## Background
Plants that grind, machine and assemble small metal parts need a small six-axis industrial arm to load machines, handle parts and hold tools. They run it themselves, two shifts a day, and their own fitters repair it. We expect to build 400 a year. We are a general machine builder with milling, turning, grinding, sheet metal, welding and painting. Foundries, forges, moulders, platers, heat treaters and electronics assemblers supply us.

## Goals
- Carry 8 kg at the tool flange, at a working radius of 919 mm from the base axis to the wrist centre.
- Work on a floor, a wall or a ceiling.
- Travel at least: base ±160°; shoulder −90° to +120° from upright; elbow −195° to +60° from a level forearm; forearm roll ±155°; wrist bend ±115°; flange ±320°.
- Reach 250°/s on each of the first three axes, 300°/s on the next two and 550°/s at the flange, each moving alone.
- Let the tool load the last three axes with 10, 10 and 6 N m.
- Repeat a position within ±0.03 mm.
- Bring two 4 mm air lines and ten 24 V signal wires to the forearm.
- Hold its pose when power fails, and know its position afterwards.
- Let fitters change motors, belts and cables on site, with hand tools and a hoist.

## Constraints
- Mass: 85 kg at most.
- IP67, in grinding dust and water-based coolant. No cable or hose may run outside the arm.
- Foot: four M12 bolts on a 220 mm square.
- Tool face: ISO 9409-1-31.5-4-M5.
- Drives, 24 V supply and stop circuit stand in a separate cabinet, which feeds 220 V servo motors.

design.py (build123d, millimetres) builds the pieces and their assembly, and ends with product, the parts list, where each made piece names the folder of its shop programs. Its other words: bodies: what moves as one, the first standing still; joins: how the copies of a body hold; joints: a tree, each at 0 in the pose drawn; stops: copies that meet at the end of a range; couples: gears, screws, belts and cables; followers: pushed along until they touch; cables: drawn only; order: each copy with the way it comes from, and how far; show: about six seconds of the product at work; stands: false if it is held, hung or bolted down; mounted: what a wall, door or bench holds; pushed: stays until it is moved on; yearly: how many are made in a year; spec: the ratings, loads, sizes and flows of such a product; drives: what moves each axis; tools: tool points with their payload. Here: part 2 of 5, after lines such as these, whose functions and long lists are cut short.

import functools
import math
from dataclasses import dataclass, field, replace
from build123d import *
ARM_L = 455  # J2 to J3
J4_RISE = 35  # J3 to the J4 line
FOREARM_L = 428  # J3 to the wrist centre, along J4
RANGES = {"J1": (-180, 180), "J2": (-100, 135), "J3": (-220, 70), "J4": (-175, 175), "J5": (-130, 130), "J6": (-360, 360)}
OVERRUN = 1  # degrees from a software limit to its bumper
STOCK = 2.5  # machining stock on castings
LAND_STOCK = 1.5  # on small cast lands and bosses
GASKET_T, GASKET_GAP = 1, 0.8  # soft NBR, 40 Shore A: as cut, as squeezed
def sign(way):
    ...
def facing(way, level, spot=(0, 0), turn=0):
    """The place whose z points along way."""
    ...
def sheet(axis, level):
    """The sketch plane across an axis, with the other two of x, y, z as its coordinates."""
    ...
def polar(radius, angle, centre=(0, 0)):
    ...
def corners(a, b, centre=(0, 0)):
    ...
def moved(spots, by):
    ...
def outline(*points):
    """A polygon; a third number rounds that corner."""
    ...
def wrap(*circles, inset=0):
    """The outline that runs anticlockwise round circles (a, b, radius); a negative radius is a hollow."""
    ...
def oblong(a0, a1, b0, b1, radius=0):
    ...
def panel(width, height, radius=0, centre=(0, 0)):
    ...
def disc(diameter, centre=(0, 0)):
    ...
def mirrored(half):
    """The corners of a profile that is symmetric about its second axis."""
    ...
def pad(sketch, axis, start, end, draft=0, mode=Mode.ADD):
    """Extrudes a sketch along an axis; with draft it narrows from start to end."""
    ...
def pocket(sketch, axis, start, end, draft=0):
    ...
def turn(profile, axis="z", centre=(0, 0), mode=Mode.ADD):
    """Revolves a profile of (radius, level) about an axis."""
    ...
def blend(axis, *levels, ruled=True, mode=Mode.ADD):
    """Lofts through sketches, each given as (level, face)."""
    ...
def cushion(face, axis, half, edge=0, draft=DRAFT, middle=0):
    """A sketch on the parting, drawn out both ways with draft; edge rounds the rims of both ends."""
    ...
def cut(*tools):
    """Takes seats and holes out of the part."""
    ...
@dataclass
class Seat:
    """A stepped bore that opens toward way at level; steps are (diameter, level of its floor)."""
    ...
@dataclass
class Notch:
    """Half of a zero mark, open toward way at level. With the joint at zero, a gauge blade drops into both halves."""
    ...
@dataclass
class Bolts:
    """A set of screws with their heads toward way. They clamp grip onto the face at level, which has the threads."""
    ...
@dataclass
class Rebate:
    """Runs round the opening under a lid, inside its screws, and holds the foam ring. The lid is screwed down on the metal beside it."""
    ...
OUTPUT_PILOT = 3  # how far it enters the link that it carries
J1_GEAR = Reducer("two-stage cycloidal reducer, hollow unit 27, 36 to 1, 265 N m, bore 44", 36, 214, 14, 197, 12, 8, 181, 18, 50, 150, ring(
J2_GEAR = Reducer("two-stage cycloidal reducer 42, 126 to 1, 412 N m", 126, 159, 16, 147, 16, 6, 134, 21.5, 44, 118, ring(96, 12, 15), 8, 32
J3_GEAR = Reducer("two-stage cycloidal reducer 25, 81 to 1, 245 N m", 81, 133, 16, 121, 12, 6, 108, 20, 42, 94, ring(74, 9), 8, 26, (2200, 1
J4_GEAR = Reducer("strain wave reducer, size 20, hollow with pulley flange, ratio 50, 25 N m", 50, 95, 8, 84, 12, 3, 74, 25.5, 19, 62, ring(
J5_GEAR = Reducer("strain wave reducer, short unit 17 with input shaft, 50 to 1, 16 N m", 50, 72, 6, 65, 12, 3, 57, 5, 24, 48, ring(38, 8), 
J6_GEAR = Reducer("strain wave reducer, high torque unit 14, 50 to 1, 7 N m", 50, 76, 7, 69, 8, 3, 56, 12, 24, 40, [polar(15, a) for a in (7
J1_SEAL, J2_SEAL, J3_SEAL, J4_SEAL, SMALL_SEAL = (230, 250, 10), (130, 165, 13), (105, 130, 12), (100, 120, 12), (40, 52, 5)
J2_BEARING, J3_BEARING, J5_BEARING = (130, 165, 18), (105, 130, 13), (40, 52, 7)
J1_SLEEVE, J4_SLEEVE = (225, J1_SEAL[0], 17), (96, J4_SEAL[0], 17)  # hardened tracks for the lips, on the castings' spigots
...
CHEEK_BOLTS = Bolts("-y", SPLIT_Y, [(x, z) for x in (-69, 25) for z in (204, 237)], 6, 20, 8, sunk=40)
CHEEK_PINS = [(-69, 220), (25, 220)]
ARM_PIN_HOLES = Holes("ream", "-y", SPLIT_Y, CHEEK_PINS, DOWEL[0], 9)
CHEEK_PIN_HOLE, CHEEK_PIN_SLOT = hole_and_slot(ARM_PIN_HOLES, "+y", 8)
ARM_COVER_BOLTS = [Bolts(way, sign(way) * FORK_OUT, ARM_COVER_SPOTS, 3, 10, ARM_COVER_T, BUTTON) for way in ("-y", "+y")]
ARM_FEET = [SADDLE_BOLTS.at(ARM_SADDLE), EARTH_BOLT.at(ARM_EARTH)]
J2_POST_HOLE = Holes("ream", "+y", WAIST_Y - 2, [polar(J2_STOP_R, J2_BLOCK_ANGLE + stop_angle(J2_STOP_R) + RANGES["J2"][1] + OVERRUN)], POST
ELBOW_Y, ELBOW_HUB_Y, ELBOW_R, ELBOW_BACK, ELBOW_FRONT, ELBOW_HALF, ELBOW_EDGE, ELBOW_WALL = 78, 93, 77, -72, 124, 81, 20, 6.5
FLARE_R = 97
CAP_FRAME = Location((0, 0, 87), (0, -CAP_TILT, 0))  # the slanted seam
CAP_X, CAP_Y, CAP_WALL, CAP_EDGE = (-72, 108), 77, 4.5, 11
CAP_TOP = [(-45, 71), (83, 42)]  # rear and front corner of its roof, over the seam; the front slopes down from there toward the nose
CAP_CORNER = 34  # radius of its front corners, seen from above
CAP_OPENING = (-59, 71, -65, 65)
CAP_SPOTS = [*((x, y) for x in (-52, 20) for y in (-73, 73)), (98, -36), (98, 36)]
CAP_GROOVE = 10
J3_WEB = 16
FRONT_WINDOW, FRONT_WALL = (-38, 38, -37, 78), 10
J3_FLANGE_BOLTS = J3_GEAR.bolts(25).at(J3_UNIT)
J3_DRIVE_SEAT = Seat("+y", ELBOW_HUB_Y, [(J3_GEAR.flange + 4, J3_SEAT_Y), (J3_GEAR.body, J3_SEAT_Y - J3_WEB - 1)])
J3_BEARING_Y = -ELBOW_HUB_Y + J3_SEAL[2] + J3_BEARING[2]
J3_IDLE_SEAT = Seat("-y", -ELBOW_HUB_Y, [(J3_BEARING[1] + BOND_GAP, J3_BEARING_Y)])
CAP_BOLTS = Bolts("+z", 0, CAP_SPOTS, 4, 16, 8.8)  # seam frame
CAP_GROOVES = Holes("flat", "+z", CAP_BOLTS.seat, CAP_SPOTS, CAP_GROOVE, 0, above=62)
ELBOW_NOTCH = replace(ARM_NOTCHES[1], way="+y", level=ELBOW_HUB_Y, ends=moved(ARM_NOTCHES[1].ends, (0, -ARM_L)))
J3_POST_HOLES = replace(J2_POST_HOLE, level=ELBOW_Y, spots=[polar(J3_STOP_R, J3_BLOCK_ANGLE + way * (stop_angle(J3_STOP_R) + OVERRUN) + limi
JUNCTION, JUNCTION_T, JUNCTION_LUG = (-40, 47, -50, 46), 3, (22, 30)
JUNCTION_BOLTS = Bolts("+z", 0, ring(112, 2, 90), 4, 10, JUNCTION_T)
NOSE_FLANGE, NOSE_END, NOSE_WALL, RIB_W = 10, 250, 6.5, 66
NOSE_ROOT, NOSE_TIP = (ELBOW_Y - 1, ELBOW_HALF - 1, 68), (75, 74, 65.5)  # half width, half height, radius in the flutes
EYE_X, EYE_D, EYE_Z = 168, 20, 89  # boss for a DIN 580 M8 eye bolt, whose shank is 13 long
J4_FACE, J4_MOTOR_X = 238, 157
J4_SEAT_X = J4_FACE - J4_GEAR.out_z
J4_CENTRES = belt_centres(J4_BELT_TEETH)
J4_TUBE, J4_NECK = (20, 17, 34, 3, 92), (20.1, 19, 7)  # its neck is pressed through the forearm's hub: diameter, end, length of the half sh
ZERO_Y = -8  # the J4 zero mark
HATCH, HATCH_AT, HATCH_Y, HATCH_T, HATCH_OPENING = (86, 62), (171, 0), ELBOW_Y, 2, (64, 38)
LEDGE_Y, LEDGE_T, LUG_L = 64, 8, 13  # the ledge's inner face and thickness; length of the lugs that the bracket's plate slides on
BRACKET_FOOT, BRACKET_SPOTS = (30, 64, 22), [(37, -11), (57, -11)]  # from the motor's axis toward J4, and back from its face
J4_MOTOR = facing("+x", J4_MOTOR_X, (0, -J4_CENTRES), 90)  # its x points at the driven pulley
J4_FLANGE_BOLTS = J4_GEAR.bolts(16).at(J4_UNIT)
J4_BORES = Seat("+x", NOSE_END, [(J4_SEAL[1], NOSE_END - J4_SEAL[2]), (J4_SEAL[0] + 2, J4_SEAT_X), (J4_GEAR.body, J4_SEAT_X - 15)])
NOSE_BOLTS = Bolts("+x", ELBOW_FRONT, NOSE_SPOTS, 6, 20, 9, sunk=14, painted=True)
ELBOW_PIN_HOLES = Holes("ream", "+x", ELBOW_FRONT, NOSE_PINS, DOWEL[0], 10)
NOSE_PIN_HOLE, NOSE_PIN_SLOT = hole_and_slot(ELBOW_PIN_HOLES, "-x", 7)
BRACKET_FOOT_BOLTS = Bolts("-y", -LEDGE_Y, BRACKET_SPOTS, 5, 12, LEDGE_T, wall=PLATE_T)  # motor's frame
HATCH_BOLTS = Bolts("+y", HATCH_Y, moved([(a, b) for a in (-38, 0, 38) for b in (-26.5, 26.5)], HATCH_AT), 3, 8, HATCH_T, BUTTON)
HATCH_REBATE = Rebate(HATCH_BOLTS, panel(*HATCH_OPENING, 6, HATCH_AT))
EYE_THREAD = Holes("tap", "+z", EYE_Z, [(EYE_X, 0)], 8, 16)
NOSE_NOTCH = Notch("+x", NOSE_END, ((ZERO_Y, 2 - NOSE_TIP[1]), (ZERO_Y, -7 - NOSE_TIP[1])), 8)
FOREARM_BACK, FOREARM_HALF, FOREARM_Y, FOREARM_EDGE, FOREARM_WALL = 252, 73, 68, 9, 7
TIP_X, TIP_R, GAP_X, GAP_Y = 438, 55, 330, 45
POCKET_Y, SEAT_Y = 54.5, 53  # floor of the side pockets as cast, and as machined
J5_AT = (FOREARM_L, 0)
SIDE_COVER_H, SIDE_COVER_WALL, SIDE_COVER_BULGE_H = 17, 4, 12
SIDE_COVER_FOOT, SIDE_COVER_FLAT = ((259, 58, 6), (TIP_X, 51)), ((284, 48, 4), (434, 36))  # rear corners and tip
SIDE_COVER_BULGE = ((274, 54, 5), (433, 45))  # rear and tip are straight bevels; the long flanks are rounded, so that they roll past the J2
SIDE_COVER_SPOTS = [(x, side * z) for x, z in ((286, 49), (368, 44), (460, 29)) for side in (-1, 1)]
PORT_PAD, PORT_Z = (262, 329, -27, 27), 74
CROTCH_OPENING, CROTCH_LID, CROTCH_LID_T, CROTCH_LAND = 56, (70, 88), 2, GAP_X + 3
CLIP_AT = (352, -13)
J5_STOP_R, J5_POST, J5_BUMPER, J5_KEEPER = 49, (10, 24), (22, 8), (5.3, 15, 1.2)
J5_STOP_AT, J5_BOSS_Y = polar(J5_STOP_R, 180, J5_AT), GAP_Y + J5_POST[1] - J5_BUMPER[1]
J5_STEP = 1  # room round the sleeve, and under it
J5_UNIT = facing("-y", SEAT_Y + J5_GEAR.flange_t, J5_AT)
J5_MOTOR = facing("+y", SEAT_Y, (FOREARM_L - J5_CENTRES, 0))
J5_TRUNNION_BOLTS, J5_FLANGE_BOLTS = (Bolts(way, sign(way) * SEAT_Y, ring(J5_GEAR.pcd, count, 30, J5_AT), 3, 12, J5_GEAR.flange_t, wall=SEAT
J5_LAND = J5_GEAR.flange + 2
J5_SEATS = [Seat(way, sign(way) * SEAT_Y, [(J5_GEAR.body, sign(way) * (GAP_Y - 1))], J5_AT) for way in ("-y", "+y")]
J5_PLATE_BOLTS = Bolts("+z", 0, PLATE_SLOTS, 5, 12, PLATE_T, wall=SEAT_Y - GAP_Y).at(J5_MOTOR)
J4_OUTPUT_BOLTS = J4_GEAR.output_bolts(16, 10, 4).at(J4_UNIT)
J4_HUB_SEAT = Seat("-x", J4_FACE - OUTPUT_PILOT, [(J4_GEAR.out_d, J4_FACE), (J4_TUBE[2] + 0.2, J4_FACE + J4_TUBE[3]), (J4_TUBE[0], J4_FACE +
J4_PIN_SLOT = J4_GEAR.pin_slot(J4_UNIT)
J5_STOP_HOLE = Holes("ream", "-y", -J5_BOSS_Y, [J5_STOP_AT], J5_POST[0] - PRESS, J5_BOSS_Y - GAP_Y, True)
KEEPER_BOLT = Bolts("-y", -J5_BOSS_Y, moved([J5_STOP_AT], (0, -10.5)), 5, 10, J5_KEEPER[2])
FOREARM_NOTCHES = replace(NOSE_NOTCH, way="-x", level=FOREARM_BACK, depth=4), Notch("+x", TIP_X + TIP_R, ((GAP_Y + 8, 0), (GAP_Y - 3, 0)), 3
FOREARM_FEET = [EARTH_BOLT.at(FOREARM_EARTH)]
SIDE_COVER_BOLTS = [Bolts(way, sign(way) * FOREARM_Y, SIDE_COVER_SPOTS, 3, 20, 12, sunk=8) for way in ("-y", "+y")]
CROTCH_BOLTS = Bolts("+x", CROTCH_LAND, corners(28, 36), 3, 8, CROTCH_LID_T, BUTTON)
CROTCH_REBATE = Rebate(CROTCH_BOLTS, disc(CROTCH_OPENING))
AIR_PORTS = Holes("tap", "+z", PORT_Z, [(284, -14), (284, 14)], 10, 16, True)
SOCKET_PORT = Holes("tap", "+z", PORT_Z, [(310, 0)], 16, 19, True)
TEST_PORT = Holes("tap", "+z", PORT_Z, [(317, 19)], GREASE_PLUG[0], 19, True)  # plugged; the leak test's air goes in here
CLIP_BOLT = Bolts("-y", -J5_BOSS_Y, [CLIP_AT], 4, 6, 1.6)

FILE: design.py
# ---------------------------------------------------------------- wrist and J6 (its frame: the wrist centre at the origin)
WRIST_Y, WRIST_R, WRIST_BACK, WRIST_FRONT, WRIST_HALF, WRIST_EDGE = 43, 50, -65, 70.5, 42, 12
J6_SEAT_X = 64
NOSE_RING = ((80, 91), (62, 99))  # the black nose: diameter and front face of its two steps
TOOL_D, TOOL_RECESS, TOOL_PCD = 40, (20, 6), 31.5  # ISO 9409-1-31.5-4-M5
J5_FACE = SEAT_Y + J5_GEAR.flange_t - J5_GEAR.out_z

J6_UNIT = facing("+x", J6_SEAT_X, turn=90)
J6_BORES = Seat("+x", WRIST_FRONT, [(J6_GEAR.flange + 0.4, J6_SEAT_X), (J6_GEAR.body, 40)])
J6_FLANGE_BOLTS = J6_GEAR.bolts(30, over=16, sunk=5).at(J6_UNIT)
J6_OUTPUT_BOLTS = J6_GEAR.output_bolts(20, 14, 6).at(J6_UNIT)
J5_HUB_SEAT = Seat("+y", WRIST_Y, [(J5_GEAR.body + 2, J5_FACE + OUTPUT_PILOT), (J5_GEAR.out_d, J5_FACE)])
J5_OUTPUT_BOLTS = Bolts("-y", J5_FACE, J5_GEAR.out_spots, 4, 14, 7, sunk=4)
J5_BEARING_Y = -WRIST_Y + SMALL_SEAL[2] + J5_BEARING[2]
J5_IDLE_SEAT = Seat("-y", -WRIST_Y, [(J5_BEARING[1] + BOND_GAP, J5_BEARING_Y), (J5_BEARING[1] - 4, J5_BEARING_Y + 4)])
J5_PIN_SLOT = J5_GEAR.pin_slot(Pos(-FOREARM_L, 0, 0) * J5_UNIT)
J5_SWEEP = RANGES["J5"][1] + OVERRUN - math.degrees(J5_STEP / J5_STOP_R)  # to the middles of the step's round ends
WRIST_NOTCHES = Notch("+y", WRIST_Y, ((WRIST_FRONT - 12, 0), (WRIST_FRONT + 3, 0)), 2), Notch("+x", WRIST_FRONT, ((0, WRIST_HALF + 0.5), (0, WRIST_HALF + 5)), 5)  # J5; J6, in line with the tool's pin


# ================================================================ castings
# Each has a skin (the outside as cast, with stock) and a room (what its core leaves free).
def boss_faces(feet, axis, over=0):
    """The bosses under these screws, as a sketch across axis: round under an earth terminal, a bar under a saddle."""
    sets, d = [[tuple((sheet(axis, 0).inverse() * place).position)[:2] for place in bolts.places()] for bolts in feet], FOOT_BOSS[0] + over
    return Sketch() + [wrap(*((*spot, d / 2) for spot in spots)) if len(spots) > 1 else disc(d, spots[0]) for spots in sets]


def plug_faces(port, above=3):
    return port.spot_faces(port.d + 6, above)


def bumper_faces(posts):
    return Sketch() + [disc(BUMPER[0] + 2, spot) for spot in posts.spots]


def base_lands():
    """Where the rear box is faced for its lids: way, level, land and window."""
    sides = [(rebate.bolts.way, rebate.bolts.level, panel(SIDE_LID[0] + 2, SIDE_LID[1] + 2, 5, SIDE_LID_AT), rebate.opening) for rebate in SIDE_REBATES]
    return [*sides, ("-x", BOX_X, panel(REAR_PLATE[0] + 2, REAR_PLATE[1] + 2, 6, REAR_AT), panel(*REAR_WINDOW, 10, REAR_AT))]


@functools.cache
def base_skin():
    top = DRUM_H + STOCK
    with BuildPart() as box:
        pad(oblong(BOX_X - LAND_STOCK, -80, -BOX_W / 2 - LAND_STOCK, BOX_W / 2 + LAND_STOCK, 5), "z", FOOT_T, BOX_H)
        fillet(box.faces().sort_by(Axis.Z)[-1].edges(), 3)
    with BuildPart() as skin:
        turn([(0, FOOT_T), (DRUM_R + 6, FOOT_T), (DRUM_R + 1.5, FOOT_T + 1.5, 4), (DRUM_R, FOOT_T + 7, 6), (DRUM_R, top), (0, top)])
        pad(panel(FOOT_W, FOOT_W), "z", FOOT_T, top, mode=Mode.INTERSECT)
        pad(panel(FOOT_W, FOOT_W, 3), "z", FOOT_T, -STOCK)
        add(box.part)
        pad(disc(LEVER_HUB[0] + 4, LEVER_AT), "z", BOX_H - 1, LEVER_Z + LAND_STOCK, 5)
        (seal, seal_z), (flange, seat_z), (body, floor_z) = J1_BORES.steps[:3]
        turn([(0, top), (seal / 2 - STOCK, top), (seal / 2 - STOCK - 0.4, seal_z + STOCK), (flange / 2 - STOCK, seal_z + STOCK), (flange / 2 - STOCK - 0.5, seat_z + STOCK),
              (body / 2 - 1.5, seat_z + STOCK), (body / 2 - 3, floor_z + STOCK), (0, floor_z + STOCK)], mode=Mode.SUBTRACT)
    return skin.part


@functools.cache
def base_room():
    inner, under = DRUM_R - DRUM_WALL, J1_MOTOR_Z + 2
    with BuildPart() as box:
        pad(oblong(BOX_X + BOX_WALL, -90, -BOX_W / 2 + BOX_WALL, BOX_W / 2 - BOX_WALL), "z", FOOT_T + BOX_WALL, BOX_H - BOX_WALL)
        fillet(box.edges(), 4)
        pocket(disc(2 * DRUM_R - 3), "z", 0, DRUM_H)
        for spot in (LEVER_AT, *POST_SPOTS):
            pocket(disc(POST_BOSS[0], spot), "z", BOX_H - BOX_BOSS_H, BOX_H)
        for bolts in (*SIDE_BOLTS, REAR_BOLTS):
            for spot in bolts.spots:
                pocket(disc(LID_BOSS[0], spot), bolts.way, bolts.level, bolts.level - sign(bolts.way) * LID_BOSS[1])
    with BuildPart() as room:
        case = J1_GEAR.body / 2 + 7
        turn([(0, -STOCK - 1), (BOTTOM_OPENING / 2, -STOCK - 1), (BOTTOM_OPENING / 2, FOOT_T - 1, 3), (inner, FOOT_T - 1, 5), (inner, J1_DECK + 11, 5), (case + 9, J1_DECK, 5), (case, J1_DECK, 4), (case, under, 5), (0, under)])
        pocket(oblong(J1_CENTRES, DRUM_R, -47, 47), "z", under, GEAR_FLOOR)  # shelf for the motor's outer screws
        pocket(base_pads(), "z", J1_MOTOR_Z - STOCK, under + 1)
        pocket(disc(20, GREASE_PORT.spots[0]), "y", case - 2, DRUM_R)  # carries the grease way
        add(box.part)
        pad(oblong(-66, 66, 36, under - 6, 14), "x", -100, -DRUM_R - 10)  # cable window between box and drum
    return room.part


def make_base():
    with BuildPart() as base:
        add(base_skin())
        add(base_room(), mode=Mode.SUBTRACT)
        pocket(panel(300, 300), "z", 0, -5)
        pocket(disc(300), "z", DRUM_H, DRUM_H + 5)
        pocket(disc(LEVER_HUB[0] + 6, LEVER_AT), "z", LEVER_Z, LEVER_Z + 3)
        pocket(base_pads(), "z", J1_MOTOR_Z, J1_MOTOR_Z - 4)
        for way, level, land, window in base_lands():
            pocket(land, way, level, level + 4 * sign(way))
            pocket(window, way, level + sign(way), level - (BOX_WALL + 1) * sign(way))
        cut(J1_BORES, J1_MOTOR_SEAT, BOTTOM_SEAT, BOTTOM_REBATE, *SIDE_REBATES, FOOT_HOLES, FOOT_DOWELS, LEVER_THREAD, POST_HOLES, BASE_NOTCH, GREASE_PORT, GREASE_BORE, plug_faces(GREASE_PORT))
        cut(*(bolts.threads for bolts in (J1_FLANGE_BOLTS, J1_MOTOR_BOLTS, BOTTOM_BOLTS, REAR_BOLTS, *SIDE_BOLTS, *BASE_FEET)))
    return base.part


def base_pads():
    """Faced under the gear case, for motor, tube seal, saddle and earth terminal."""
    return panel(76, 76, 6.5, (J1_CENTRES, 0)) + [disc(SMALL_SEAL[1] + 12), boss_faces(BASE_FEET, "z")]


def egg(inset=0):
    return wrap((*J2_AT, SHOULDER_R), (*EGG_AT, EGG_R), inset=inset)


def stop_block(centre, radius, angle, wall=0):
    return Pos(*polar(radius, angle, centre)) * Rot(0, 0, angle) * panel(28 - 2 * wall, BLOCK_W - 2 * wall, 2)


@functools.cache
def turret_skin():
    spigot, under, cone = J1_SLEEVE[0] / 2, DRUM_H - J1_SEAL[2] - 2, (DRUM_R - 2, RIM_Z + 1.5)
    top = DECK_Z + DECK_BLEND + 2 * DECK_EDGE
    with BuildPart() as cheek:
        blend("y", (CHEEK_IN, wrap((*J2_AT, SHOULDER_R + 0.8), CHEEK_FOOT)), (CHEEK_OUT + STOCK, egg()))
        pocket(oblong(-150, 150, 200, 276), "y", 80, 140)
        blend("y", *((PAD_Y + level, panel(PAD_SIZE[0] + longer, PAD_SIZE[1] + higher, 5 + higher, PAD_AT)) for level, longer, higher in PAD_BLEND), ruled=False)
    with BuildPart() as deck:  # its rounded rim sweeps up into the cheeks
        turn([(0, cone[1]), cone, (DECK_R - (cone[0] - DECK_R) * (top - DECK_Z) / (DECK_Z - cone[1]), top), (0, top)])
        pocket(oblong(-CHEEK_IN - 1, CHEEK_IN + 1, DECK_Z, top + 30, DECK_BLEND), "x", -150, 150)
        fillet([e for e in deck.edges() if e.geom_type != GeomType.LINE and DECK_Z - 1 < e.center().Z < top - 1], DECK_EDGE)
    with BuildPart() as skin:
        turn([(0, under), (spigot + STOCK, under), (spigot + STOCK, SKIRT_Z - 2), (DRUM_R, SKIRT_Z - 2), (DRUM_R, RIM_Z, 1.5), cone, (0, cone[1])])
        add(deck.part)
        pad(disc(DECK_LID_D + 1), "z", DECK_Z, DECK_LAND + LAND_STOCK)
        for spot in BUFFER_SPOTS:
            pad(disc(BUFFER[0] + 1, spot), "z", DECK_Z - 4, BUFFER_Z)
        add(cheek.part)
        add(mirror(cheek.part, Plane.XZ, mode=Mode.PRIVATE))
        add(cushion(outline((DECK_R, LUG_Z[0] - 0.3), (LUG_X, LUG_Z[0] - 0.3, 3), (LUG_X, LUG_Z[1], 4), (DRUM_R - 3, LUG_Z[1], 5), (DECK_R, LUG_Z[1] + 14)), "y", LUG_W / 2, 2))
        block = stop_block(J2_AT, J2_STOP_R, J2_BLOCK_ANGLE)
        pad(block, "y", CHEEK_IN + 2, CHEEK_IN - J2_BLOCK_H)
        pocket(Pos(*polar(J2_STOP_R, J2_BLOCK_ANGLE, J2_AT)) * Rot(0, 0, J2_BLOCK_ANGLE) * panel(40, 6), "y", CHEEK_IN - J2_BLOCK_H, CHEEK_IN - J2_BLOCK_H + 3)
    return skin.part


@functools.cache
def turret_room():
    spigot, under, hub = J1_SEAL[0] / 2, DRUM_H - J1_SEAL[2] - 3, J1_FACE + HUB_T + 1.5
    body, mouth, ceiling = J1_GEAR.body / 2 + 3, DECK_OPENING / 2 - LAND_STOCK, J1_HUB_SEAT.level - STOCK
    with BuildPart() as hollow:
        pad(disc(2 * EGG_R - 26, EGG_AT), "y", CHEEK_FLOOR, CHEEK_OUT + 20)
        pocket(disc(HUB_D + 4, J2_AT), "y", CHEEK_IN, CHEEK_OUT + 21)
        pad(outline((80, hub), (CHEEK_OUT - 8, hub, 5), (CHEEK_OUT - 8, DECK_Z), (CHEEK_FLOOR, DECK_Z), (CHEEK_FLOOR, DECK_Z - 8, 7.5), (80, DECK_Z - 8)), "x", -24, 36)  # cable way up from the hub
        pad(disc(CHEEK_BORE - 2 * STOCK, J2_AT), "y", CHEEK_IN - 1, CHEEK_OUT + 5)
    with BuildPart() as room:
        turn([(0, hub), (body + 7, hub, 5), (body + 7, RIM_Z + 1, 4), (DRUM_R - 2 - TURRET_WALL, RIM_Z + 1, 4), (DECK_R + 1 - TURRET_WALL, DECK_Z - 8, 4), (mouth, DECK_Z - 8), (mouth, DECK_LAND + 2), (0, DECK_LAND + 2)])
        pad(panel(300, 2 * CHEEK_OUT - 16), "z", RIM_Z, DECK_LAND + 3, mode=Mode.INTERSECT)
        for spot in BUFFER_SPOTS:
            pocket(disc(18, spot), "z", BUFFER_Z - 21, BUFFER_Z)
        pocket(disc(DRAIN_RIB, J1_OUTLET.spots[0]), "x", J1_GEAR.grease_at[0] + 5, -DRUM_R)
        for side in (-1, 1):
            for x in (-BRACKET_X, BRACKET_X):
                pocket(panel(16, 60, 6, (x, 294)), "y", side * (BRACKET_Y - 14), side * (BRACKET_Y + 20))
        turn([(0, under), (spigot - 7, under), (spigot - 7, SKIRT_Z - 1, 3), (body, SKIRT_Z - 1, 3), (body, ceiling, 3), (J1_TUBE[0] / 2 - STOCK, ceiling), (J1_TUBE[0] / 2 - STOCK, hub + 1), (0, hub + 1)])
        add(hollow.part)
        add(mirror(hollow.part, Plane.XZ, mode=Mode.PRIVATE))
        for side in (-1, 1):
            pocket(disc(COVER_BOSS[0], min(COVER_SPOTS, key=lambda spot: spot[1])), "y", side * CHEEK_OUT, side * (CHEEK_OUT - COVER_BOSS[1]))
        pocket(boss_faces(TURRET_FEET, "y"), "y", -CHEEK_FLOOR, -CHEEK_FLOOR - FOOT_BOSS[1] - LAND_STOCK)
    return room.part

def make_turret():
    spigot, end = (J1_SLEEVE[0] - SLEEVE_GAP) / 2, DRUM_H - J1_SEAL[2]
    with BuildPart() as turret:
        add(turret_skin())
        add(turret_room(), mode=Mode.SUBTRACT)
        turn([(0, end - 5), (DRUM_R + 3, end - 5), (DRUM_R + 3, SKIRT_Z), (spigot, SKIRT_Z), (spigot, end + 1), (spigot - 1, end), (0, end)], mode=Mode.SUBTRACT)
        for side in (-1, 1):
            pocket(egg(-1), "y", side * CHEEK_OUT, side * (PAD_Y + 5))
            pocket(panel(PAD_SIZE[0] + 4, PAD_SIZE[1] + 4, 0, PAD_AT), "y", side * PAD_Y, side * (PAD_Y + 5))
        pocket(disc(J1_RING), "z", J1_HUB_SEAT.level, J1_HUB_SEAT.level - 2 * STOCK)
        pocket(disc(DECK_LID_D + 2), "z", DECK_LAND, DECK_LAND + 2)
        pocket(DECK_REBATE.opening, "z", DECK_LAND, DECK_Z - 9)
        pocket(boss_faces(TURRET_FEET, "y", 2), "y", -CHEEK_FLOOR - FOOT_BOSS[1], -CHEEK_FLOOR - FOOT_BOSS[1] - 2)
        cut(J1_HUB_SEAT, J1_OUTPUT_BOLTS, *CHEEK_SEATS, *PAD_THREADS, STOP_PIN_HOLE, BUFFER_THREAD, *(bolts.sinks for bolts in BRACKET_BOLTS))
        cut(J1_TUBE_SEAT, J1_RING_LEAD, J1_PIN_SLOT, J1_RISER, J1_DRAIN, J1_OUTLET, plug_faces(J1_OUTLET, 4), DECK_REBATE, *TURRET_NOTCHES)
        cut(*(bolts.threads for bolts in (J1_TUBE_BOLTS, DECK_BOLTS, *COVER_BOLTS, *BRACKET_BOLTS, HUB_BOLTS, TRUNNION_BOLTS, *TURRET_FEET)))
    return turret.part


def cover_rows(side, wall=0):
    """From the rim outward the egg shrinks, and its lower circle climbs toward J2."""
    height, shrink, fullness = COVER_DOMES[side]
    rows = []
    for angle in range(0, 81, 10):
        h, share = (height + STOCK - wall) * math.sin(math.radians(angle)) - STOCK, (1 - math.cos(math.radians(angle))) ** fullness
        low = (a + 0.9 * share * (b - a) for a, b in zip(EGG_AT, J2_AT))
        rows.append((side * (CHEEK_OUT + GASKET_GAP + h - (wall > 0 == angle)), wrap((*J2_AT, SHOULDER_R - shrink * share), (*low, EGG_R - 0.9 * shrink * share), inset=wall + 0.025 * h)))
    return rows


@functools.cache
def shoulder_cover_room(side):
    rim, top = side * (CHEEK_OUT + GASKET_GAP), COVER_H[side] - COVER_WALL
    with BuildPart() as room:
        blend("y", *cover_rows(side, COVER_WALL), ruled=False)
        turn([(0, rim), (COVER_FLAT + 4, rim), (COVER_FLAT + 1, rim + side * top, 5), (0, rim + side * top)], "y", J2_AT)
        for boss in cover_notches(COVER_WALL + 1):
            pocket(boss, "y", rim + side * top, rim - side * 5, 2)
    return room.part


@functools.cache
def shoulder_cover_skin(side):
    rim = side * (CHEEK_OUT + GASKET_GAP)
    with BuildPart() as skin:
        blend("y", *cover_rows(side), ruled=False)
        turn([(0, rim + side * 10), (COVER_FLAT + 14, rim + side * 10), (COVER_FLAT + 5, rim + side * COVER_H[side], 8), (0, rim + side * COVER_H[side])], "y", J2_AT)
    return skin.part


def cover_notches(wall=0):
    """Room for the screws' heads, open to the rim; with a wall, the bosses that close it from inside."""
    return [wrap((*polar(radius - COVER_INSET, angle, centre), COVER_NOTCH / 2), (*polar(radius + COVER_INSET, angle, centre), COVER_NOTCH / 2), inset=-wall) for centre, radius, angle in COVER_SCREWS]


def shoulder_cover(side):
    rim = side * (CHEEK_OUT + GASKET_GAP)
    with BuildPart() as cover:
        add(shoulder_cover_skin(side))
        add(shoulder_cover_room(side), mode=Mode.SUBTRACT)
        pocket(egg(-5), "y", rim, rim - 5 * side)
        pocket(disc(HUB_ROOM[0], J2_AT), "y", rim, rim + side * HUB_ROOM[1])
        for notch in cover_notches():
            pocket(notch, "y", COVER_BOLTS[side > 0].seat, rim + side * COVER_H[side])
        cut(COVER_BOLTS[side > 0])
    return cover.part


def make_near_shoulder_cover():
    return shoulder_cover(-1)


def make_far_shoulder_cover():
    return shoulder_cover(1)


def arm_side(inset=0):
    """The upper arm seen along J2: a straight back, and a front that sweeps in to the waist and out to J3."""
    return wrap((WAIST_BACK + 8, 28, 8), (66, 38, 8), (WAIST_FRONT + 75, 129, -75), (WAIST_FRONT + 150, 215, -150), (*J3_AT, FORK_R), (WAIST_BACK + 300, FORK_START, 300), inset=inset)


def fork_top(inset=0, radius=3):
    """A cheek's outer face, which its cover shares."""
    corner = inset + radius
    return wrap((WAIST_BACK + corner, FORK_START + corner, corner), (FORK_FRONT - corner + (corner - 3) / 6, FORK_START + corner, corner), (*J3_AT, FORK_R), inset=inset)


def arm_rebate(bolts):
    return Rebate(bolts, fork_top(ARM_WINDOW, 8))


def hollow_waist(inset=0):
    """Takes the hollow out of the waist's front, and the scoop out of the crotch's lip over it."""
    floor, radius = WAIST_FRONT - HOLLOW_DEPTH, HOLLOW_R + inset
    turn([(0, HOLLOW_Z[0]), (radius - HOLLOW_DEPTH - 6, HOLLOW_Z[0]), (radius, HOLLOW_Z[1], 200 + inset), (radius, FORK_START - 4), (0, FORK_START - 4)], "z", (floor + HOLLOW_R, 0), Mode.SUBTRACT)
    cut([Location((0, 0, ARM_L), (0, SCOOP_ANGLE, 0)) * Solid.make_cylinder(SCOOP_R + inset, 160, Plane(facing("+x", 170, (0, J4_RISE), 90)))])


@functools.cache
def fork_skin():
    """Waist and both cheeks in one, parted on the plane of J2 and J3."""
    raw = FORK_OUT + STOCK
    raw_start = WAIST_TOP + (FORK_START - WAIST_TOP) * (raw - WAIST_Y) / (FORK_OUT - WAIST_Y)
    front = outline(*mirrored([(WAIST_Y, 10), (WAIST_Y, WAIST_TOP, 8), (raw, raw_start), (raw, 545), (FORK_IN, 545), (FORK_IN, 292, 60), (35, CROTCH, 35)]))
    with BuildPart() as fork:
        add(cushion(front, "x", 90))
        pad(arm_side(), "y", -140, 140, mode=Mode.INTERSECT)
        flanks = [e for e in fork.edges() if 60 < e.center().Z < FORK_START and abs(e.center().Y) > WAIST_Y - 3 + max(e.center().Z - WAIST_TOP - 10, 0) / 2
                  and abs(e.center().X) > 25 and abs(e.tangent_at(0.5).Z) > 0.3 and e.bounding_box().max.Z < raw_start + 2]
        fillet(flanks, ARM_EDGE)
        hollow_waist()
    return fork.part


@functools.cache
def fork_room():
    lip = FORK_OUT - ARM_LIP
    front = outline(*mirrored([(WAIST_Y - ARM_WALL, 30), (WAIST_Y - ARM_WALL, WAIST_TOP + 2, 10), (FORK_OUT - 12, FORK_START - 3), (FORK_OUT - 12, FORK_START + 9), (lip, FORK_START + 9),
                               (lip, 545), (FORK_FLOOR, 545), (FORK_FLOOR, 289, 60), (38, CROTCH - ARM_WALL, 35)]))
    with BuildPart() as room:
        pad(front, "x", -90, 90)
        pad(arm_side(ARM_WALL), "y", -140, 140, mode=Mode.INTERSECT)
        hollow_waist(ARM_WALL)
        for side in (-1, 1):
            pad(fork_top(ARM_WINDOW + STOCK, 8), "y", side * (lip - 1), side * (FORK_OUT + 5))
            for spot in ARM_COVER_SPOTS:
                pocket(disc(LID_BOSS[0], spot), "y", side * FORK_OUT, side * (FORK_OUT - LID_BOSS[1]))
        for x, _ in CHEEK_PINS:  # lands of the loose cheek's screws
            pocket(panel(22, 86, 8, (x, 224)) + panel(22, 86, 0, (x + math.copysign(9, x), 224)), "y", SPLIT_Y + 19, -FORK_OUT + 10)
        pocket(oblong(-90, 50, WAIST_TOP - 8, WAIST_TOP + 8), "y", SPLIT_Y + 8, -FORK_OUT)
    return room.part


def post_boss(spot, toward):
    """A post's boss, drawn on into the wall beside it."""
    return wrap((*spot, POST_BOSS[0] / 2), (*moved([spot], toward)[0], POST_BOSS[0] / 2))


@functools.cache
def upper_arm_skin():
    end = BARREL_Y + STOCK
    with BuildPart() as collar:  # blend from the waist's flanks into the barrel
        turn([(0, -WAIST_Y - 8), (SHOULDER_R - 0.3, -WAIST_Y - 8), (SHOULDER_R + 1.5, -WAIST_Y - 1, 5), (SHOULDER_R + 9, -WAIST_Y + 1.5),
              (SHOULDER_R + 9, WAIST_Y - 1.5), (SHOULDER_R + 1.5, WAIST_Y + 1, 5), (SHOULDER_R - 0.3, WAIST_Y + 8), (0, WAIST_Y + 8)], "y")
        pad(arm_side(ARM_EDGE), "y", -end, end, mode=Mode.INTERSECT)
    with BuildPart() as skin:
        add(fork_skin())
        pocket(oblong(-100, 100, WAIST_TOP + STOCK, 550), "y", SPLIT_Y - STOCK, -150)
        pad(disc(2 * SHOULDER_R), "y", -end, end)
        add(collar.part)
        add(cushion(oblong(*MARK_Y, MARK_AT[1] - 6, MARK_AT[1] + 6, 2), "x", 14, draft=3, middle=MARK_AT[0] - 7))
        pad(stop_block(J3_AT, J3_STOP_R, J3_BLOCK_ANGLE), "y", FORK_IN + 3, FORK_IN - J3_BLOCK_H)
    return skin.part


@functools.cache
def upper_arm_room():
    end, inner, web = BARREL_Y + STOCK + 1, SHOULDER_R - BARREL_WALL, J2_SEAT_Y - J2_WEB
    bearing, flange, body = J2_BEARING[1] / 2, J2_GEAR.flange / 2, J2_GEAR.body / 2
    recess, hub, hub_top = (J3_GEAR.body - 1) / 2, J3_GEAR.body / 2 + 10, J3_FACE + J3_OUTPUT_BOLTS.grip + LAND_STOCK
    with BuildPart() as room:
        add(fork_room())
        pocket(oblong(-100, 100, WAIST_TOP, 550), "y", SPLIT_Y - STOCK - 1, -150)
        pocket(disc(2 * SHOULDER_R + 2), "y", web, end)
        pocket(disc(2 * SHOULDER_R + 2), "y", J2_BEARING_Y + 6, -end)
        turn([(0, FORK_IN), (hub, FORK_IN), (hub, J3_FACE + 2), (hub - 12, hub_top), (0, hub_top)], "y", J3_AT, Mode.SUBTRACT)
        pocket(post_boss(J2_POST_HOLE.spots[0], (0, -16)), "y", WAIST_Y, WAIST_Y - POST_BOSS[1])
        pad(stop_block(J3_AT, J3_STOP_R, J3_BLOCK_ANGLE, J3_BLOCK_WALL), "y", FORK_FLOOR + 1, FORK_IN - J3_BLOCK_H + J3_BLOCK_WALL, 2)
        turn([(0, -end), (bearing - STOCK, -end), (bearing - STOCK, J2_BEARING_Y - 2), (bearing - 6, J2_BEARING_Y - 2), (bearing - 6, J2_BEARING_Y + 6), (inner, J2_BEARING_Y + 6, 4), (inner, web, 6),
              (body - STOCK, web), (body - STOCK, J2_SEAT_Y + STOCK), (flange, J2_SEAT_Y + STOCK), (flange, end), (0, end)], "y")
        turn([(0, FORK_IN - 1), (recess, FORK_IN - 1), (recess, J3_FACE - 5), (J3_GEAR.out_d / 2 - STOCK, J3_FACE - 5), (J3_GEAR.out_d / 2 - STOCK, J3_FACE - 2), (0, J3_FACE - 2)], "y", J3_AT)
    return room.part


def make_upper_arm():
    rebate = arm_rebate(ARM_COVER_BOLTS[1])
    with BuildPart() as arm:
        add(upper_arm_skin())
        add(upper_arm_room(), mode=Mode.SUBTRACT)
        for side in (-1, 1):
            pocket(disc(2 * SHOULDER_R + 4), "y", side * BARREL_Y, side * (BARREL_Y + 5))
        pocket(oblong(-100, 100, FORK_START - 5, 550), "y", FORK_OUT, FORK_OUT + 5)
        pocket(rebate.opening, "y", FORK_OUT, FORK_OUT - ARM_LIP - 1)
        pocket(oblong(-100, 100, WAIST_TOP, 290), "y", SPLIT_Y, -100)
        pocket(disc(J3_GEAR.body + 12, J3_AT), "y", J3_HUB_SEAT.level, FORK_IN - 1)
        pocket(bumper_faces(J2_POST_HOLE), "y", J2_POST_HOLE.level, WAIST_Y + 6)
        cut(J2_DRIVE_SEAT, J2_IDLE_SEAT, J3_HUB_SEAT, J3_OUTPUT_BOLTS, ARM_PIN_HOLES, J2_POST_HOLE, J3_PIN_SLOT, *J3_PORTS, *map(plug_faces, J3_PORTS), *ARM_NOTCHES)
        cut(rebate, J2_FLANGE_BOLTS.threads, CHEEK_BOLTS.threads, ARM_COVER_BOLTS[1].threads)
    return arm.part


@functools.cache
def loose_cheek_skin():
    with BuildPart() as skin:
        add(fork_skin())
        pad(oblong(-100, 100, WAIST_TOP - 2, 550), "y", SPLIT_Y + STOCK, -150, mode=Mode.INTERSECT)
    return skin.part


@functools.cache
def loose_cheek_room():
    with BuildPart() as room:
        add(fork_room())
        pad(oblong(-100, 100, WAIST_TOP + 1, 550), "y", SPLIT_Y + STOCK + 1, -150, mode=Mode.INTERSECT)
        pocket(disc(2 * FORK_R - 12, J3_AT), "y", -FORK_FLOOR, -J3_LAND - LAND_STOCK)
        pad(disc(J3_CHEEK_BORE - 2 * STOCK, J3_AT), "y", 1 - FORK_IN, -J3_LAND - LAND_STOCK)
        pocket(boss_faces(ARM_FEET, "y"), "y", -FORK_FLOOR, -ARM_BOSS_Y - LAND_STOCK)
    return room.part


def make_loose_cheek():
    rebate = arm_rebate(ARM_COVER_BOLTS[0])
    with BuildPart() as cheek:
        add(loose_cheek_skin())
        add(loose_cheek_room(), mode=Mode.SUBTRACT)
        pocket(oblong(-100, 100, FORK_START - 5, 550), "y", -FORK_OUT, -FORK_OUT - 5)
        pocket(rebate.opening, "y", -FORK_OUT, ARM_LIP + 1 - FORK_OUT)
        pocket(oblong(-100, 100, 180, 550), "y", SPLIT_Y, SPLIT_Y + 5)
        pocket(oblong(-100, 100, 180, WAIST_TOP + 0.2), "y", SPLIT_Y + 1, -100)
        pocket(disc(J3_FLANGE[0] + 1, J3_AT), "y", -J3_LAND, -J3_LAND - 2)
        pocket(boss_faces(ARM_FEET, "y", 2), "y", -ARM_BOSS_Y, -ARM_BOSS_Y - 2)
        cut(rebate, CHEEK_BOLTS, CHEEK_PIN_HOLE, CHEEK_PIN_SLOT, J3_TRUNNION_SEAT, *(bolts.threads for bolts in (ARM_COVER_BOLTS[0], J3_TRUNNION_BOLTS, *ARM_FEET)))
    return cheek.part


def elbow_side(inset=0):
    """The elbow seen along J3, drawn on past its front face."""
    top, bottom, front = J4_RISE + ELBOW_HALF + 1, J4_RISE - ELBOW_HALF - 1, ELBOW_FRONT + 60
    return wrap((0, 0, ELBOW_R), (ELBOW_FRONT, bottom - 60, -60), (front, bottom + 24, 24), (front, top - 24, 24), (ELBOW_BACK + 24, top - 24, 24), inset=inset)


def over_seam(height):
    """All that lies so far over the elbow's slanted seam."""
    return CAP_FRAME * Solid.make_box(400, 300, 100, Plane((-200, -150, height)))


@functools.cache
def elbow_skin():
    with BuildPart() as hubs:  # they flare out of the flanks toward the cheeks
        flare = [(FLARE_R, ELBOW_Y - 0.5), (ELBOW_R + 5, ELBOW_Y + 3.5, 14), (ELBOW_R - 2, ELBOW_HUB_Y - 2), (ELBOW_R - 2.2, ELBOW_HUB_Y + STOCK)]
        turn([(0, -ELBOW_HUB_Y - STOCK), *((r, -y, *rest) for r, y, *rest in flare[::-1]), *flare, (0, ELBOW_HUB_Y + STOCK)], "y")
        add(cushion(elbow_side(0.6), "y", 100), mode=Mode.INTERSECT)
    with BuildPart() as skin:
        add(cushion(elbow_side(), "y", ELBOW_Y, ELBOW_EDGE))
        add(hubs.part)
        pocket(oblong(ELBOW_FRONT + STOCK, 250, -100, 150), "y", -100, 100)
        add(over_seam(STOCK), mode=Mode.SUBTRACT)
    return skin.part


@functools.cache
def elbow_room():
    end, web = ELBOW_HUB_Y + STOCK + 1, J3_SEAT_Y - J3_WEB
    bearing, flange, body = J3_BEARING[1] / 2, J3_GEAR.flange / 2, J3_GEAR.body / 2
    with BuildPart() as mouth:
        pad(oblong(*CAP_OPENING, 10) - [panel(*JUNCTION_LUG, 8, (0, y)) for y in CAP_OPENING[2:]], "z", -14, STOCK + 1)
    with BuildPart() as room:
        add(cushion(elbow_side(ELBOW_WALL), "y", ELBOW_Y - ELBOW_WALL, ELBOW_EDGE - ELBOW_WALL))
        pocket(oblong(ELBOW_FRONT - FRONT_WALL, 250, -100, 150), "y", -100, 100)
        add(over_seam(-12), mode=Mode.SUBTRACT)
        for y, z in corners(66, 66, (0, J4_RISE)):  # lands of the nose's screws
            pocket(panel(46, 46, 7, (y, z)), "x", ELBOW_FRONT - 20, ELBOW_FRONT)
        pocket(disc(2 * ELBOW_R - 2), "y", web, end)
        pocket(disc(2 * bearing + 16), "y", J3_BEARING_Y + 6, -end)
        turn([(0, -end), (bearing - STOCK, -end), (bearing - STOCK, J3_BEARING_Y - 2), (bearing - 5, J3_BEARING_Y - 2), (bearing - 5, J3_BEARING_Y + 8), (body - STOCK, J3_BEARING_Y + 8),
              (body - STOCK, J3_SEAT_Y + STOCK), (flange, J3_SEAT_Y + STOCK), (flange, end), (0, end)], "y")
        add(CAP_FRAME * mouth.part)
        pad(oblong(*FRONT_WINDOW, 10), "x", ELBOW_FRONT - 22, ELBOW_FRONT + STOCK + 1)
        for spot, toward in zip(J3_POST_HOLES.spots, ((-4, 18), (10, 0))):
            pocket(post_boss(spot, toward), "y", ELBOW_Y, ELBOW_Y - POST_BOSS[1])
    return room.part


def make_elbow():
    to_j4 = Location((0, 0, J4_RISE))
    with BuildPart() as elbow:
        add(elbow_skin())
        add(elbow_room(), mode=Mode.SUBTRACT)
        for side in (-1, 1):
            pocket(disc(2 * ELBOW_R + 10), "y", side * ELBOW_HUB_Y, side * (ELBOW_HUB_Y + 5))
        pocket(panel(200, 260), "x", ELBOW_FRONT, ELBOW_FRONT + 5)
        add(over_seam(0), mode=Mode.SUBTRACT)
        pocket(bumper_faces(J3_POST_HOLES), "y", ELBOW_Y, ELBOW_Y + 4)
        cut(J3_DRIVE_SEAT, J3_IDLE_SEAT, J3_POST_HOLES, ELBOW_NOTCH, replace(ELBOW_PIN_HOLES, frame=to_j4))
        cut(J3_FLANGE_BOLTS.threads, NOSE_BOLTS.at(to_j4).threads, CAP_BOLTS.at(CAP_FRAME).threads, JUNCTION_BOLTS.at(CAP_FRAME).threads)
    return elbow.part


def cap_plan(back, front, inset=0):
    """The cap seen from above."""
    side, rear = CAP_Y - inset, max(CAP_EDGE + 2 - inset, 6)
    return outline((back + inset, -side, rear), (front - inset, -side, CAP_CORNER - inset), (front - inset, side, CAP_CORNER - inset), (back + inset, side, rear))


def cap_body(inset, foot):
    (back, front), (rear_top, front_top) = CAP_X, CAP_TOP
    rear, ahead = ((x + (x - top[0]) * (GASKET_GAP - foot) / top[1], foot) for x, top in ((back, rear_top), (front, front_top)))
    side = outline((rear[0] + inset, foot), (ahead[0] - 1.2 * inset, foot), (front_top[0] - 0.6 * inset, front_top[1] - inset, CAP_EDGE + 1 - inset), (rear_top[0] + inset, rear_top[1] - inset, 46 - inset))
    with BuildPart() as body:
        pad(side, "y", -CAP_Y - 2, CAP_Y + 2)
        pad(cap_plan(back - 20, front + 2, inset), "z", foot - 1, 80, 1.4, Mode.INTERSECT)
        fillet([e for e in body.edges() if abs(e.center().Y) > 40 and e.center().Z > foot + 1 and abs(e.tangent_at(0.5).Z) < 0.99], CAP_EDGE - inset)
    return body.part


@functools.cache
def elbow_cap_skin():
    return cap_body(0, GASKET_GAP - STOCK)


@functools.cache
def elbow_cap_room():
    with BuildPart() as room:
        add(cap_body(CAP_WALL, GASKET_GAP - STOCK - 1))
        for spot in CAP_SPOTS:
            pocket(disc(CAP_GROOVE + 12, spot), "z", 75, -5, 1.5)
    return room.part


def make_elbow_cap():
    with BuildPart() as cap:
        add(elbow_cap_skin())
        add(elbow_cap_room(), mode=Mode.SUBTRACT)
        pocket(panel(240, 200), "z", GASKET_GAP, -5)
        cut(CAP_GROOVES, CAP_BOLTS)
    return cap.part


def fluted(half_y, half_z, radius, inset=0):
    """The nose across J4: a tube with four ribs, and a round flute between each two."""
    rib, edge, root = RIB_W / 2, max(5, inset + 3), 3
    beside = rib + 1 + root
    out = math.sqrt((radius + root + 0.1) ** 2 - beside ** 2)
    quarter = [(half_y - 0.6 - edge, rib - edge, edge), (out, beside, -root), (0, 0, radius), (beside, out, -root), (rib - edge, half_z - edge, edge)]
    half = [*((a, -b, r) for a, b, r in quarter[::-1]), (half_y - 25, 0, 25), *quarter]
    return wrap(*mirrored(half), inset=inset)


def nose_section(x, inset=0):
    share = (x - ELBOW_FRONT - NOSE_FLANGE) / (NOSE_END - ELBOW_FRONT - NOSE_FLANGE)
    return x, fluted(*(a + (b - a) * share for a, b in zip(NOSE_ROOT, NOSE_TIP)), inset)


@functools.cache
def nose_skin():
    back, face = ELBOW_FRONT - STOCK, ELBOW_FRONT + NOSE_FLANGE
    with BuildPart() as flange:
        turn([(0, back), (115, back), (115, face - 2), (NOSE_ROOT[2] + 1, face + 1, 11), (NOSE_ROOT[2] - 4, face + 18), (0, face + 18)], "x")
        pad(outline(*mirrored([(ELBOW_Y - 0.6, -ELBOW_HALF, ELBOW_EDGE), (ELBOW_Y + 0.6, 0), (ELBOW_Y - 0.6, ELBOW_HALF, ELBOW_EDGE)])), "x", back, face + 20, mode=Mode.INTERSECT)
    with BuildPart() as skin:
        blend("x", nose_section(back + 3, 0.4), nose_section(NOSE_END + STOCK))
        add(flange.part)
        pad(disc(EYE_D + 1, (EYE_X, 0)), "z", 70, EYE_Z + 1.5, 2)
        add(cushion(oblong(back + 1, HATCH_AT[0] + HATCH[0] / 2 + 2, HATCH_Y - 7, HATCH_Y + STOCK), "z", RIB_W / 2 - 1))  # land of the hatch
        pad(oblong(229, 247, ZERO_Y - 14, ZERO_Y + 14, 3), "z", -68, -77.5, 4)  # carries the J4 zero mark
    return skin.part


@functools.cache
def nose_room():
    web = J4_SEAT_X - 14
    with BuildPart() as room:
        blend("x", nose_section(ELBOW_FRONT - STOCK - 1, NOSE_WALL), nose_section(web, NOSE_WALL))
        for side in (-1, 1):  # lugs of the motor's bracket
            pocket(oblong(*sorted((side * 23, side * 70)), -70, 22 - J4_CENTRES, 5), "x", J4_MOTOR_X + PLATE_T - 2, J4_MOTOR_X + PLATE_T + LUG_L)
        pocket(oblong(LEDGE_Y - LAND_STOCK, HATCH_Y, -RIB_W / 2, RIB_W / 2), "x", ELBOW_FRONT - STOCK - 1, J4_MOTOR_X + PLATE_T)
        for spot in HATCH_BOLTS.spots:
            pocket(disc(LID_BOSS[0], spot), "y", HATCH_Y, HATCH_Y - LID_BOSS[1])
        pocket(disc(EYE_D, (EYE_X, 0)), "z", EYE_Z - EYE_THREAD.depth - 7, EYE_Z)
        turn([(0, web - 1), (J4_GEAR.body / 2 - STOCK, web - 1), (J4_GEAR.body / 2 - STOCK, J4_SEAT_X + STOCK), (J4_GEAR.flange / 2 + 1, J4_SEAT_X + STOCK), (J4_GEAR.flange / 2 + 1, J4_FACE + STOCK),
              (J4_SEAL[1] / 2 - STOCK, J4_FACE + STOCK), (J4_SEAL[1] / 2 - STOCK, NOSE_END + STOCK + 1), (0, NOSE_END + STOCK + 1)], "x")
    return room.part


def nose_plate_land():
    """Where the lugs are faced for the bracket's plate, and for its arm on the far side."""
    return wrap((-19, -J4_CENTRES - 8, 6), (19, -J4_CENTRES - 8, 6), (32, 4 - J4_CENTRES, 6), (48, 24 - J4_CENTRES, 6), (-32, 24 - J4_CENTRES, 6), (-32, 4 - J4_CENTRES, 6))

def ledge_land():
    """Where the ledge is faced for the bracket's foot, over all its travel."""
    return wrap(*((LEDGE_Y - 6, z - J4_CENTRES, 6) for z in (BRACKET_FOOT[0] - TIGHTEN, BRACKET_FOOT[1] + SLACKEN)))


def ledge_slots():
    spots = [place.position for place in BRACKET_FOOT_BOLTS.at(J4_MOTOR).places()]
    return Sketch() + [wrap((spot.X, spot.Z - TIGHTEN, 3), (spot.X, spot.Z + SLACKEN, 3)) for spot in spots]


def hatch_window():
    """The part of the hatch that is open to the belt."""
    return oblong(J4_MOTOR_X + PLATE_T + 2, HATCH_AT[0] + HATCH_OPENING[0] / 2, -HATCH_OPENING[1] / 2, HATCH_OPENING[1] / 2, 6)


def make_nose():
    with BuildPart() as nose:
        add(nose_skin())
        add(nose_room(), mode=Mode.SUBTRACT)
        pocket(panel(200, 200), "x", ELBOW_FRONT, ELBOW_FRONT - 5)
        pocket(panel(200, 200), "x", NOSE_END, NOSE_END + 5)
        pocket(disc(EYE_D + 4, (EYE_X, 0)), "z", EYE_Z, EYE_Z + 3)
        pocket(nose_plate_land(), "x", J4_MOTOR_X + PLATE_T, ELBOW_FRONT)
        pocket(ledge_land(), "x", J4_MOTOR_X + PLATE_T + 1, ELBOW_FRONT)
        pocket(panel(HATCH[0] + 30, HATCH[1] + 30, 0, HATCH_AT), "y", HATCH_Y, HATCH_Y + 3)
        pocket(HATCH_REBATE.opening, "y", HATCH_Y, LEDGE_Y + LEDGE_T)
        pocket(hatch_window(), "y", HATCH_Y, LEDGE_Y + 3)
        pocket(ledge_slots(), "y", HATCH_Y, LEDGE_Y - 1)
        cut(J4_BORES, NOSE_BOLTS, NOSE_PIN_HOLE, NOSE_PIN_SLOT, NOSE_NOTCH, EYE_THREAD, HATCH_REBATE, J4_FLANGE_BOLTS.threads, HATCH_BOLTS.threads)
    return nose.part


def tongue(rear, tip, inset=0):
    """The forearm's side: two rear corners (x, z, radius) and a round tip (x, radius)."""
    return wrap((rear[0], -rear[1], rear[2]), (tip[0], 0, tip[1]), rear, inset=inset)


def forearm_side():
    """Drawn on past the rear face."""
    return tongue((FOREARM_BACK - 10, FOREARM_HALF - 11, 12), (TIP_X, TIP_R))


def side_cover_lugs():
    """The screws' lugs, each tied to the rim beside it."""
    return [wrap((x, z, 5.5), (x + 7 * (x > TIP_X), z + math.copysign(9, z), 6.5)) for x, z in SIDE_COVER_SPOTS]


def j5_stop_boss(over=0):
    """Carries the J5 stop, its keeper and the cable clip."""
    return wrap((*CLIP_AT, 7), (*KEEPER_BOLT.spots[0], 9), (*J5_STOP_AT, 11), (CLIP_AT[0], 0, 7), inset=-over)


@functools.cache
def forearm_skin():
    with BuildPart() as skin:
        add(cushion(forearm_side(), "y", FOREARM_Y + STOCK, FOREARM_EDGE))
        pocket(panel(200, 200), "x", FOREARM_BACK - 2, FOREARM_BACK - 30)
        pad(disc(J4_SLEEVE[0] + 2 * STOCK), "x", FOREARM_BACK, J4_FACE - OUTPUT_PILOT - STOCK)
        add(cushion(oblong(*PORT_PAD[:2], 55, PORT_Z + 2, 2), "y", PORT_PAD[3], draft=2))
        pocket(oblong(GAP_X, 520, -GAP_Y, GAP_Y, 4), "z", -90, 90)
        pad(panel(*CROTCH_LID, 8), "x", GAP_X, CROTCH_LAND + LAND_STOCK)
        pad(oblong(455, 469, -55, -35, 2), "y", GAP_Y, GAP_Y + 12, 3)  # lug for a dial gauge
    return skin.part


@functools.cache
def forearm_room():
    inner = FOREARM_BACK + FOREARM_WALL
    with BuildPart() as side:
        pad(tongue(*SIDE_COVER_FOOT, 5.5), "y", POCKET_Y, FOREARM_Y + STOCK + 1)
        for lug in side_cover_lugs():
            pocket(lug, "y", POCKET_Y, FOREARM_Y + 5)
        pad(disc(J5_GEAR.body - 2 * STOCK, J5_AT), "y", GAP_Y - 1, POCKET_Y + 1)
        pad(oblong(inner + 4, GAP_X - FOREARM_WALL - 0.5, -22, 22, 4), "y", GAP_Y - 6, POCKET_Y + 1)
    with BuildPart() as room:
        add(cushion(outline((inner, -65, 6), (GAP_X - FOREARM_WALL, -59, 6), (GAP_X - FOREARM_WALL, 59, 6), (inner, 65, 6)), "y", GAP_Y + 0.5, 5))
        turn([(0, J4_FACE - 7), (J4_TUBE[0] / 2 - STOCK, J4_FACE - 7), (J4_TUBE[0] / 2 - STOCK, J4_FACE + 11.5), (42, J4_FACE + 11.5, 4), (43, inner + 1), (0, inner + 1)], "x")
        pad(disc(CROTCH_OPENING - 2 * LAND_STOCK), "x", GAP_X - FOREARM_WALL - 1, CROTCH_LAND + 2)
        add(side.part)
        add(mirror(side.part, Plane.XZ, mode=Mode.PRIVATE))
        pad(oblong(inner + 5, GAP_X - FOREARM_WALL - 2, 10, 38, 5), "y", -GAP_Y + 2, -POCKET_Y - 1)  # cable way to the idle side
        pocket(boss_faces(FOREARM_FEET, "y"), "y", -POCKET_Y, -POCKET_Y - FOOT_BOSS[1] - LAND_STOCK)
        pocket(j5_stop_boss(), "y", -POCKET_Y, -J5_BOSS_Y - LAND_STOCK)
    return room.part


def forearm_plate_land():
    x = J5_MOTOR.position.X
    return oblong(x - 25, x + 28, -38, 38, 5)


def make_forearm():
    spigot, end = (J4_SLEEVE[0] - SLEEVE_GAP) / 2, J4_FACE - OUTPUT_PILOT
    with BuildPart() as forearm:
        add(forearm_skin())
        add(forearm_room(), mode=Mode.SUBTRACT)
        turn([(0, end - 5), (110, end - 5), (110, FOREARM_BACK), (spigot, FOREARM_BACK), (spigot, end + 1), (spigot - 1, end), (0, end)], "x", mode=Mode.SUBTRACT)
        for side in (-1, 1):
            pocket(oblong(240, 510, -90, 90), "y", side * FOREARM_Y, side * (FOREARM_Y + 5))
            pocket(disc(J5_LAND, J5_AT), "y", side * SEAT_Y, side * (POCKET_Y + 1))
        pocket(oblong(PORT_PAD[0] - 2, PORT_PAD[1] + 2, -30, 30), "z", PORT_Z, PORT_Z + 4)
        pocket(panel(*CROTCH_LID), "x", CROTCH_LAND, CROTCH_LAND + 2)
        pocket(CROTCH_REBATE.opening, "x", CROTCH_LAND, GAP_X - FOREARM_WALL - 1)
        pocket(j5_stop_boss(1), "y", -J5_BOSS_Y, -J5_BOSS_Y - 2)
        pocket(forearm_plate_land(), "y", SEAT_Y, POCKET_Y + 1)
        pocket(boss_faces(FOREARM_FEET, "y", 2), "y", -POCKET_Y - FOOT_BOSS[1], -POCKET_Y - FOOT_BOSS[1] - 2)
        cut(*J5_SEATS, J4_HUB_SEAT, J4_OUTPUT_BOLTS, J4_PIN_SLOT, J5_STOP_HOLE, CROTCH_REBATE, AIR_PORTS, SOCKET_PORT, TEST_PORT, *FOREARM_NOTCHES)
        cut(*(bolts.threads for bolts in (J5_FLANGE_BOLTS, J5_TRUNNION_BOLTS, J5_PLATE_BOLTS, *SIDE_COVER_BOLTS, CROTCH_BOLTS, CLIP_BOLT, KEEPER_BOLT, *FOREARM_FEET)))
    return forearm.part


@functools.cache
def forearm_cover_room():
    rim = -FOREARM_Y - GASKET_GAP
    with BuildPart() as room:
        blend("y", (rim + STOCK + 1, tongue(*SIDE_COVER_FOOT, 4.8)), (rim - 1.5, tongue(*SIDE_COVER_FOOT, 5)), (rim - SIDE_COVER_H + SIDE_COVER_WALL, tongue(*SIDE_COVER_FLAT)))
        for lug in side_cover_lugs():
            pocket(lug, "y", rim - SIDE_COVER_H, rim + 5, 2)
    return room.part


@functools.cache
def forearm_cover_skin():
    rim = -FOREARM_Y - GASKET_GAP
    with BuildPart() as skin:
        blend("y", (rim + STOCK, tongue(*SIDE_COVER_FOOT, -0.2)), (rim - SIDE_COVER_WALL, tongue(*SIDE_COVER_FOOT)))
        blend("y", (rim - SIDE_COVER_WALL, tongue(*SIDE_COVER_FOOT)), (rim - SIDE_COVER_BULGE_H, tongue(*SIDE_COVER_BULGE)), (rim - SIDE_COVER_H, tongue(*SIDE_COVER_FLAT)), ruled=False)
    return skin.part


def make_forearm_cover():
    with BuildPart() as cover:
        add(forearm_cover_skin())
        add(forearm_cover_room(), mode=Mode.SUBTRACT)
        pocket(tongue(*SIDE_COVER_FOOT, -3), "y", -FOREARM_Y - GASKET_GAP, -FOREARM_Y + 4)
        cut(SIDE_COVER_BOLTS[0])
    return cover.part


@functools.cache
def wrist_skin():
    side = wrap((0, 0, WRIST_R), (WRIST_FRONT + 10, -WRIST_HALF + 14, 14), (WRIST_FRONT + 10, WRIST_HALF - 14, 14), (0, 0, WRIST_R), (WRIST_BACK + 20, 14, 20), (WRIST_BACK + 20, -14, 20))
    with BuildPart() as skin:
        add(cushion(side, "y", WRIST_Y + 2, WRIST_EDGE))
        pocket(panel(120, 120), "x", WRIST_FRONT + STOCK, WRIST_FRONT + 30)
    return skin.part


@functools.cache
def wrist_room():
    side = wrap((0, 0, WRIST_R - 6), (40, -29, 7), (40, 29, 7), (0, 0, WRIST_R - 6), (WRIST_BACK + 13, 20, 7), (WRIST_BACK + 13, -20, 7))
    with BuildPart() as room:
        add(cushion(side, "y", 28, 6, middle=-1.5))
        pad(oblong(WRIST_BACK + 7, -31, -11, 11, 5), "y", -20, -31)  # room for the encoder's plug
        pad(disc(J6_GEAR.body - 2 * STOCK), "x", 40, WRIST_FRONT + STOCK + 1)
        pad(disc(J5_BEARING[1] - 8), "y", -20, -WRIST_Y - 3)
        pad(disc(22), "y", 20, WRIST_Y + 3)
    return room.part


def j5_step():
    """What the wrist's near side gives up to the stop's sleeve: open all round the rear, with a round end on each side."""
    radius, (x, z), far = J5_BUMPER[0] / 2 + J5_STEP, polar(J5_STOP_R, 180 - J5_SWEEP), WRIST_R + 4
    return wrap((x, z, radius), (x, far, radius), (-far - 8, far, radius), (-far - 8, -far, radius), (x, -far, radius), (x, -z, radius), (0, 0, radius + 0.1 - J5_STOP_R))


J5_STEP_Y = J5_BUMPER[1] + J5_STEP - GAP_Y


def make_wrist():
    with BuildPart() as wrist:
        add(wrist_skin())
        add(wrist_room(), mode=Mode.SUBTRACT)
        for side in (-1, 1):
            pocket(panel(180, 120), "y", side * WRIST_Y, side * (WRIST_Y + 5))
        pocket(panel(120, 120), "x", WRIST_FRONT, WRIST_FRONT + 5)
        pocket(j5_step(), "y", -WRIST_Y, J5_STEP_Y)
        cut(J6_BORES, J5_HUB_SEAT, J5_IDLE_SEAT, J5_OUTPUT_BOLTS, J5_PIN_SLOT, J6_FLANGE_BOLTS.threads, *WRIST_NOTCHES)
    return wrist.part


# ================================================================ turned and milled pieces
def bevelled(*points):
    """A turned profile; a third number chamfers that corner."""
    profile = []
    for k, (r, z, *size) in enumerate(points):
        here = Vector(r, z)
        ends = [here + (Vector(*points[j % len(points)][:2]) - here).normalized() * size[0] for j in (k - 1, k + 1)] if size else [here]
        profile += [(end.X, end.Y) for end in ends]
    return profile


def turned(profile, *holes):
    with BuildPart() as piece:
        turn(profile)
        cut(*holes)
    return piece.part
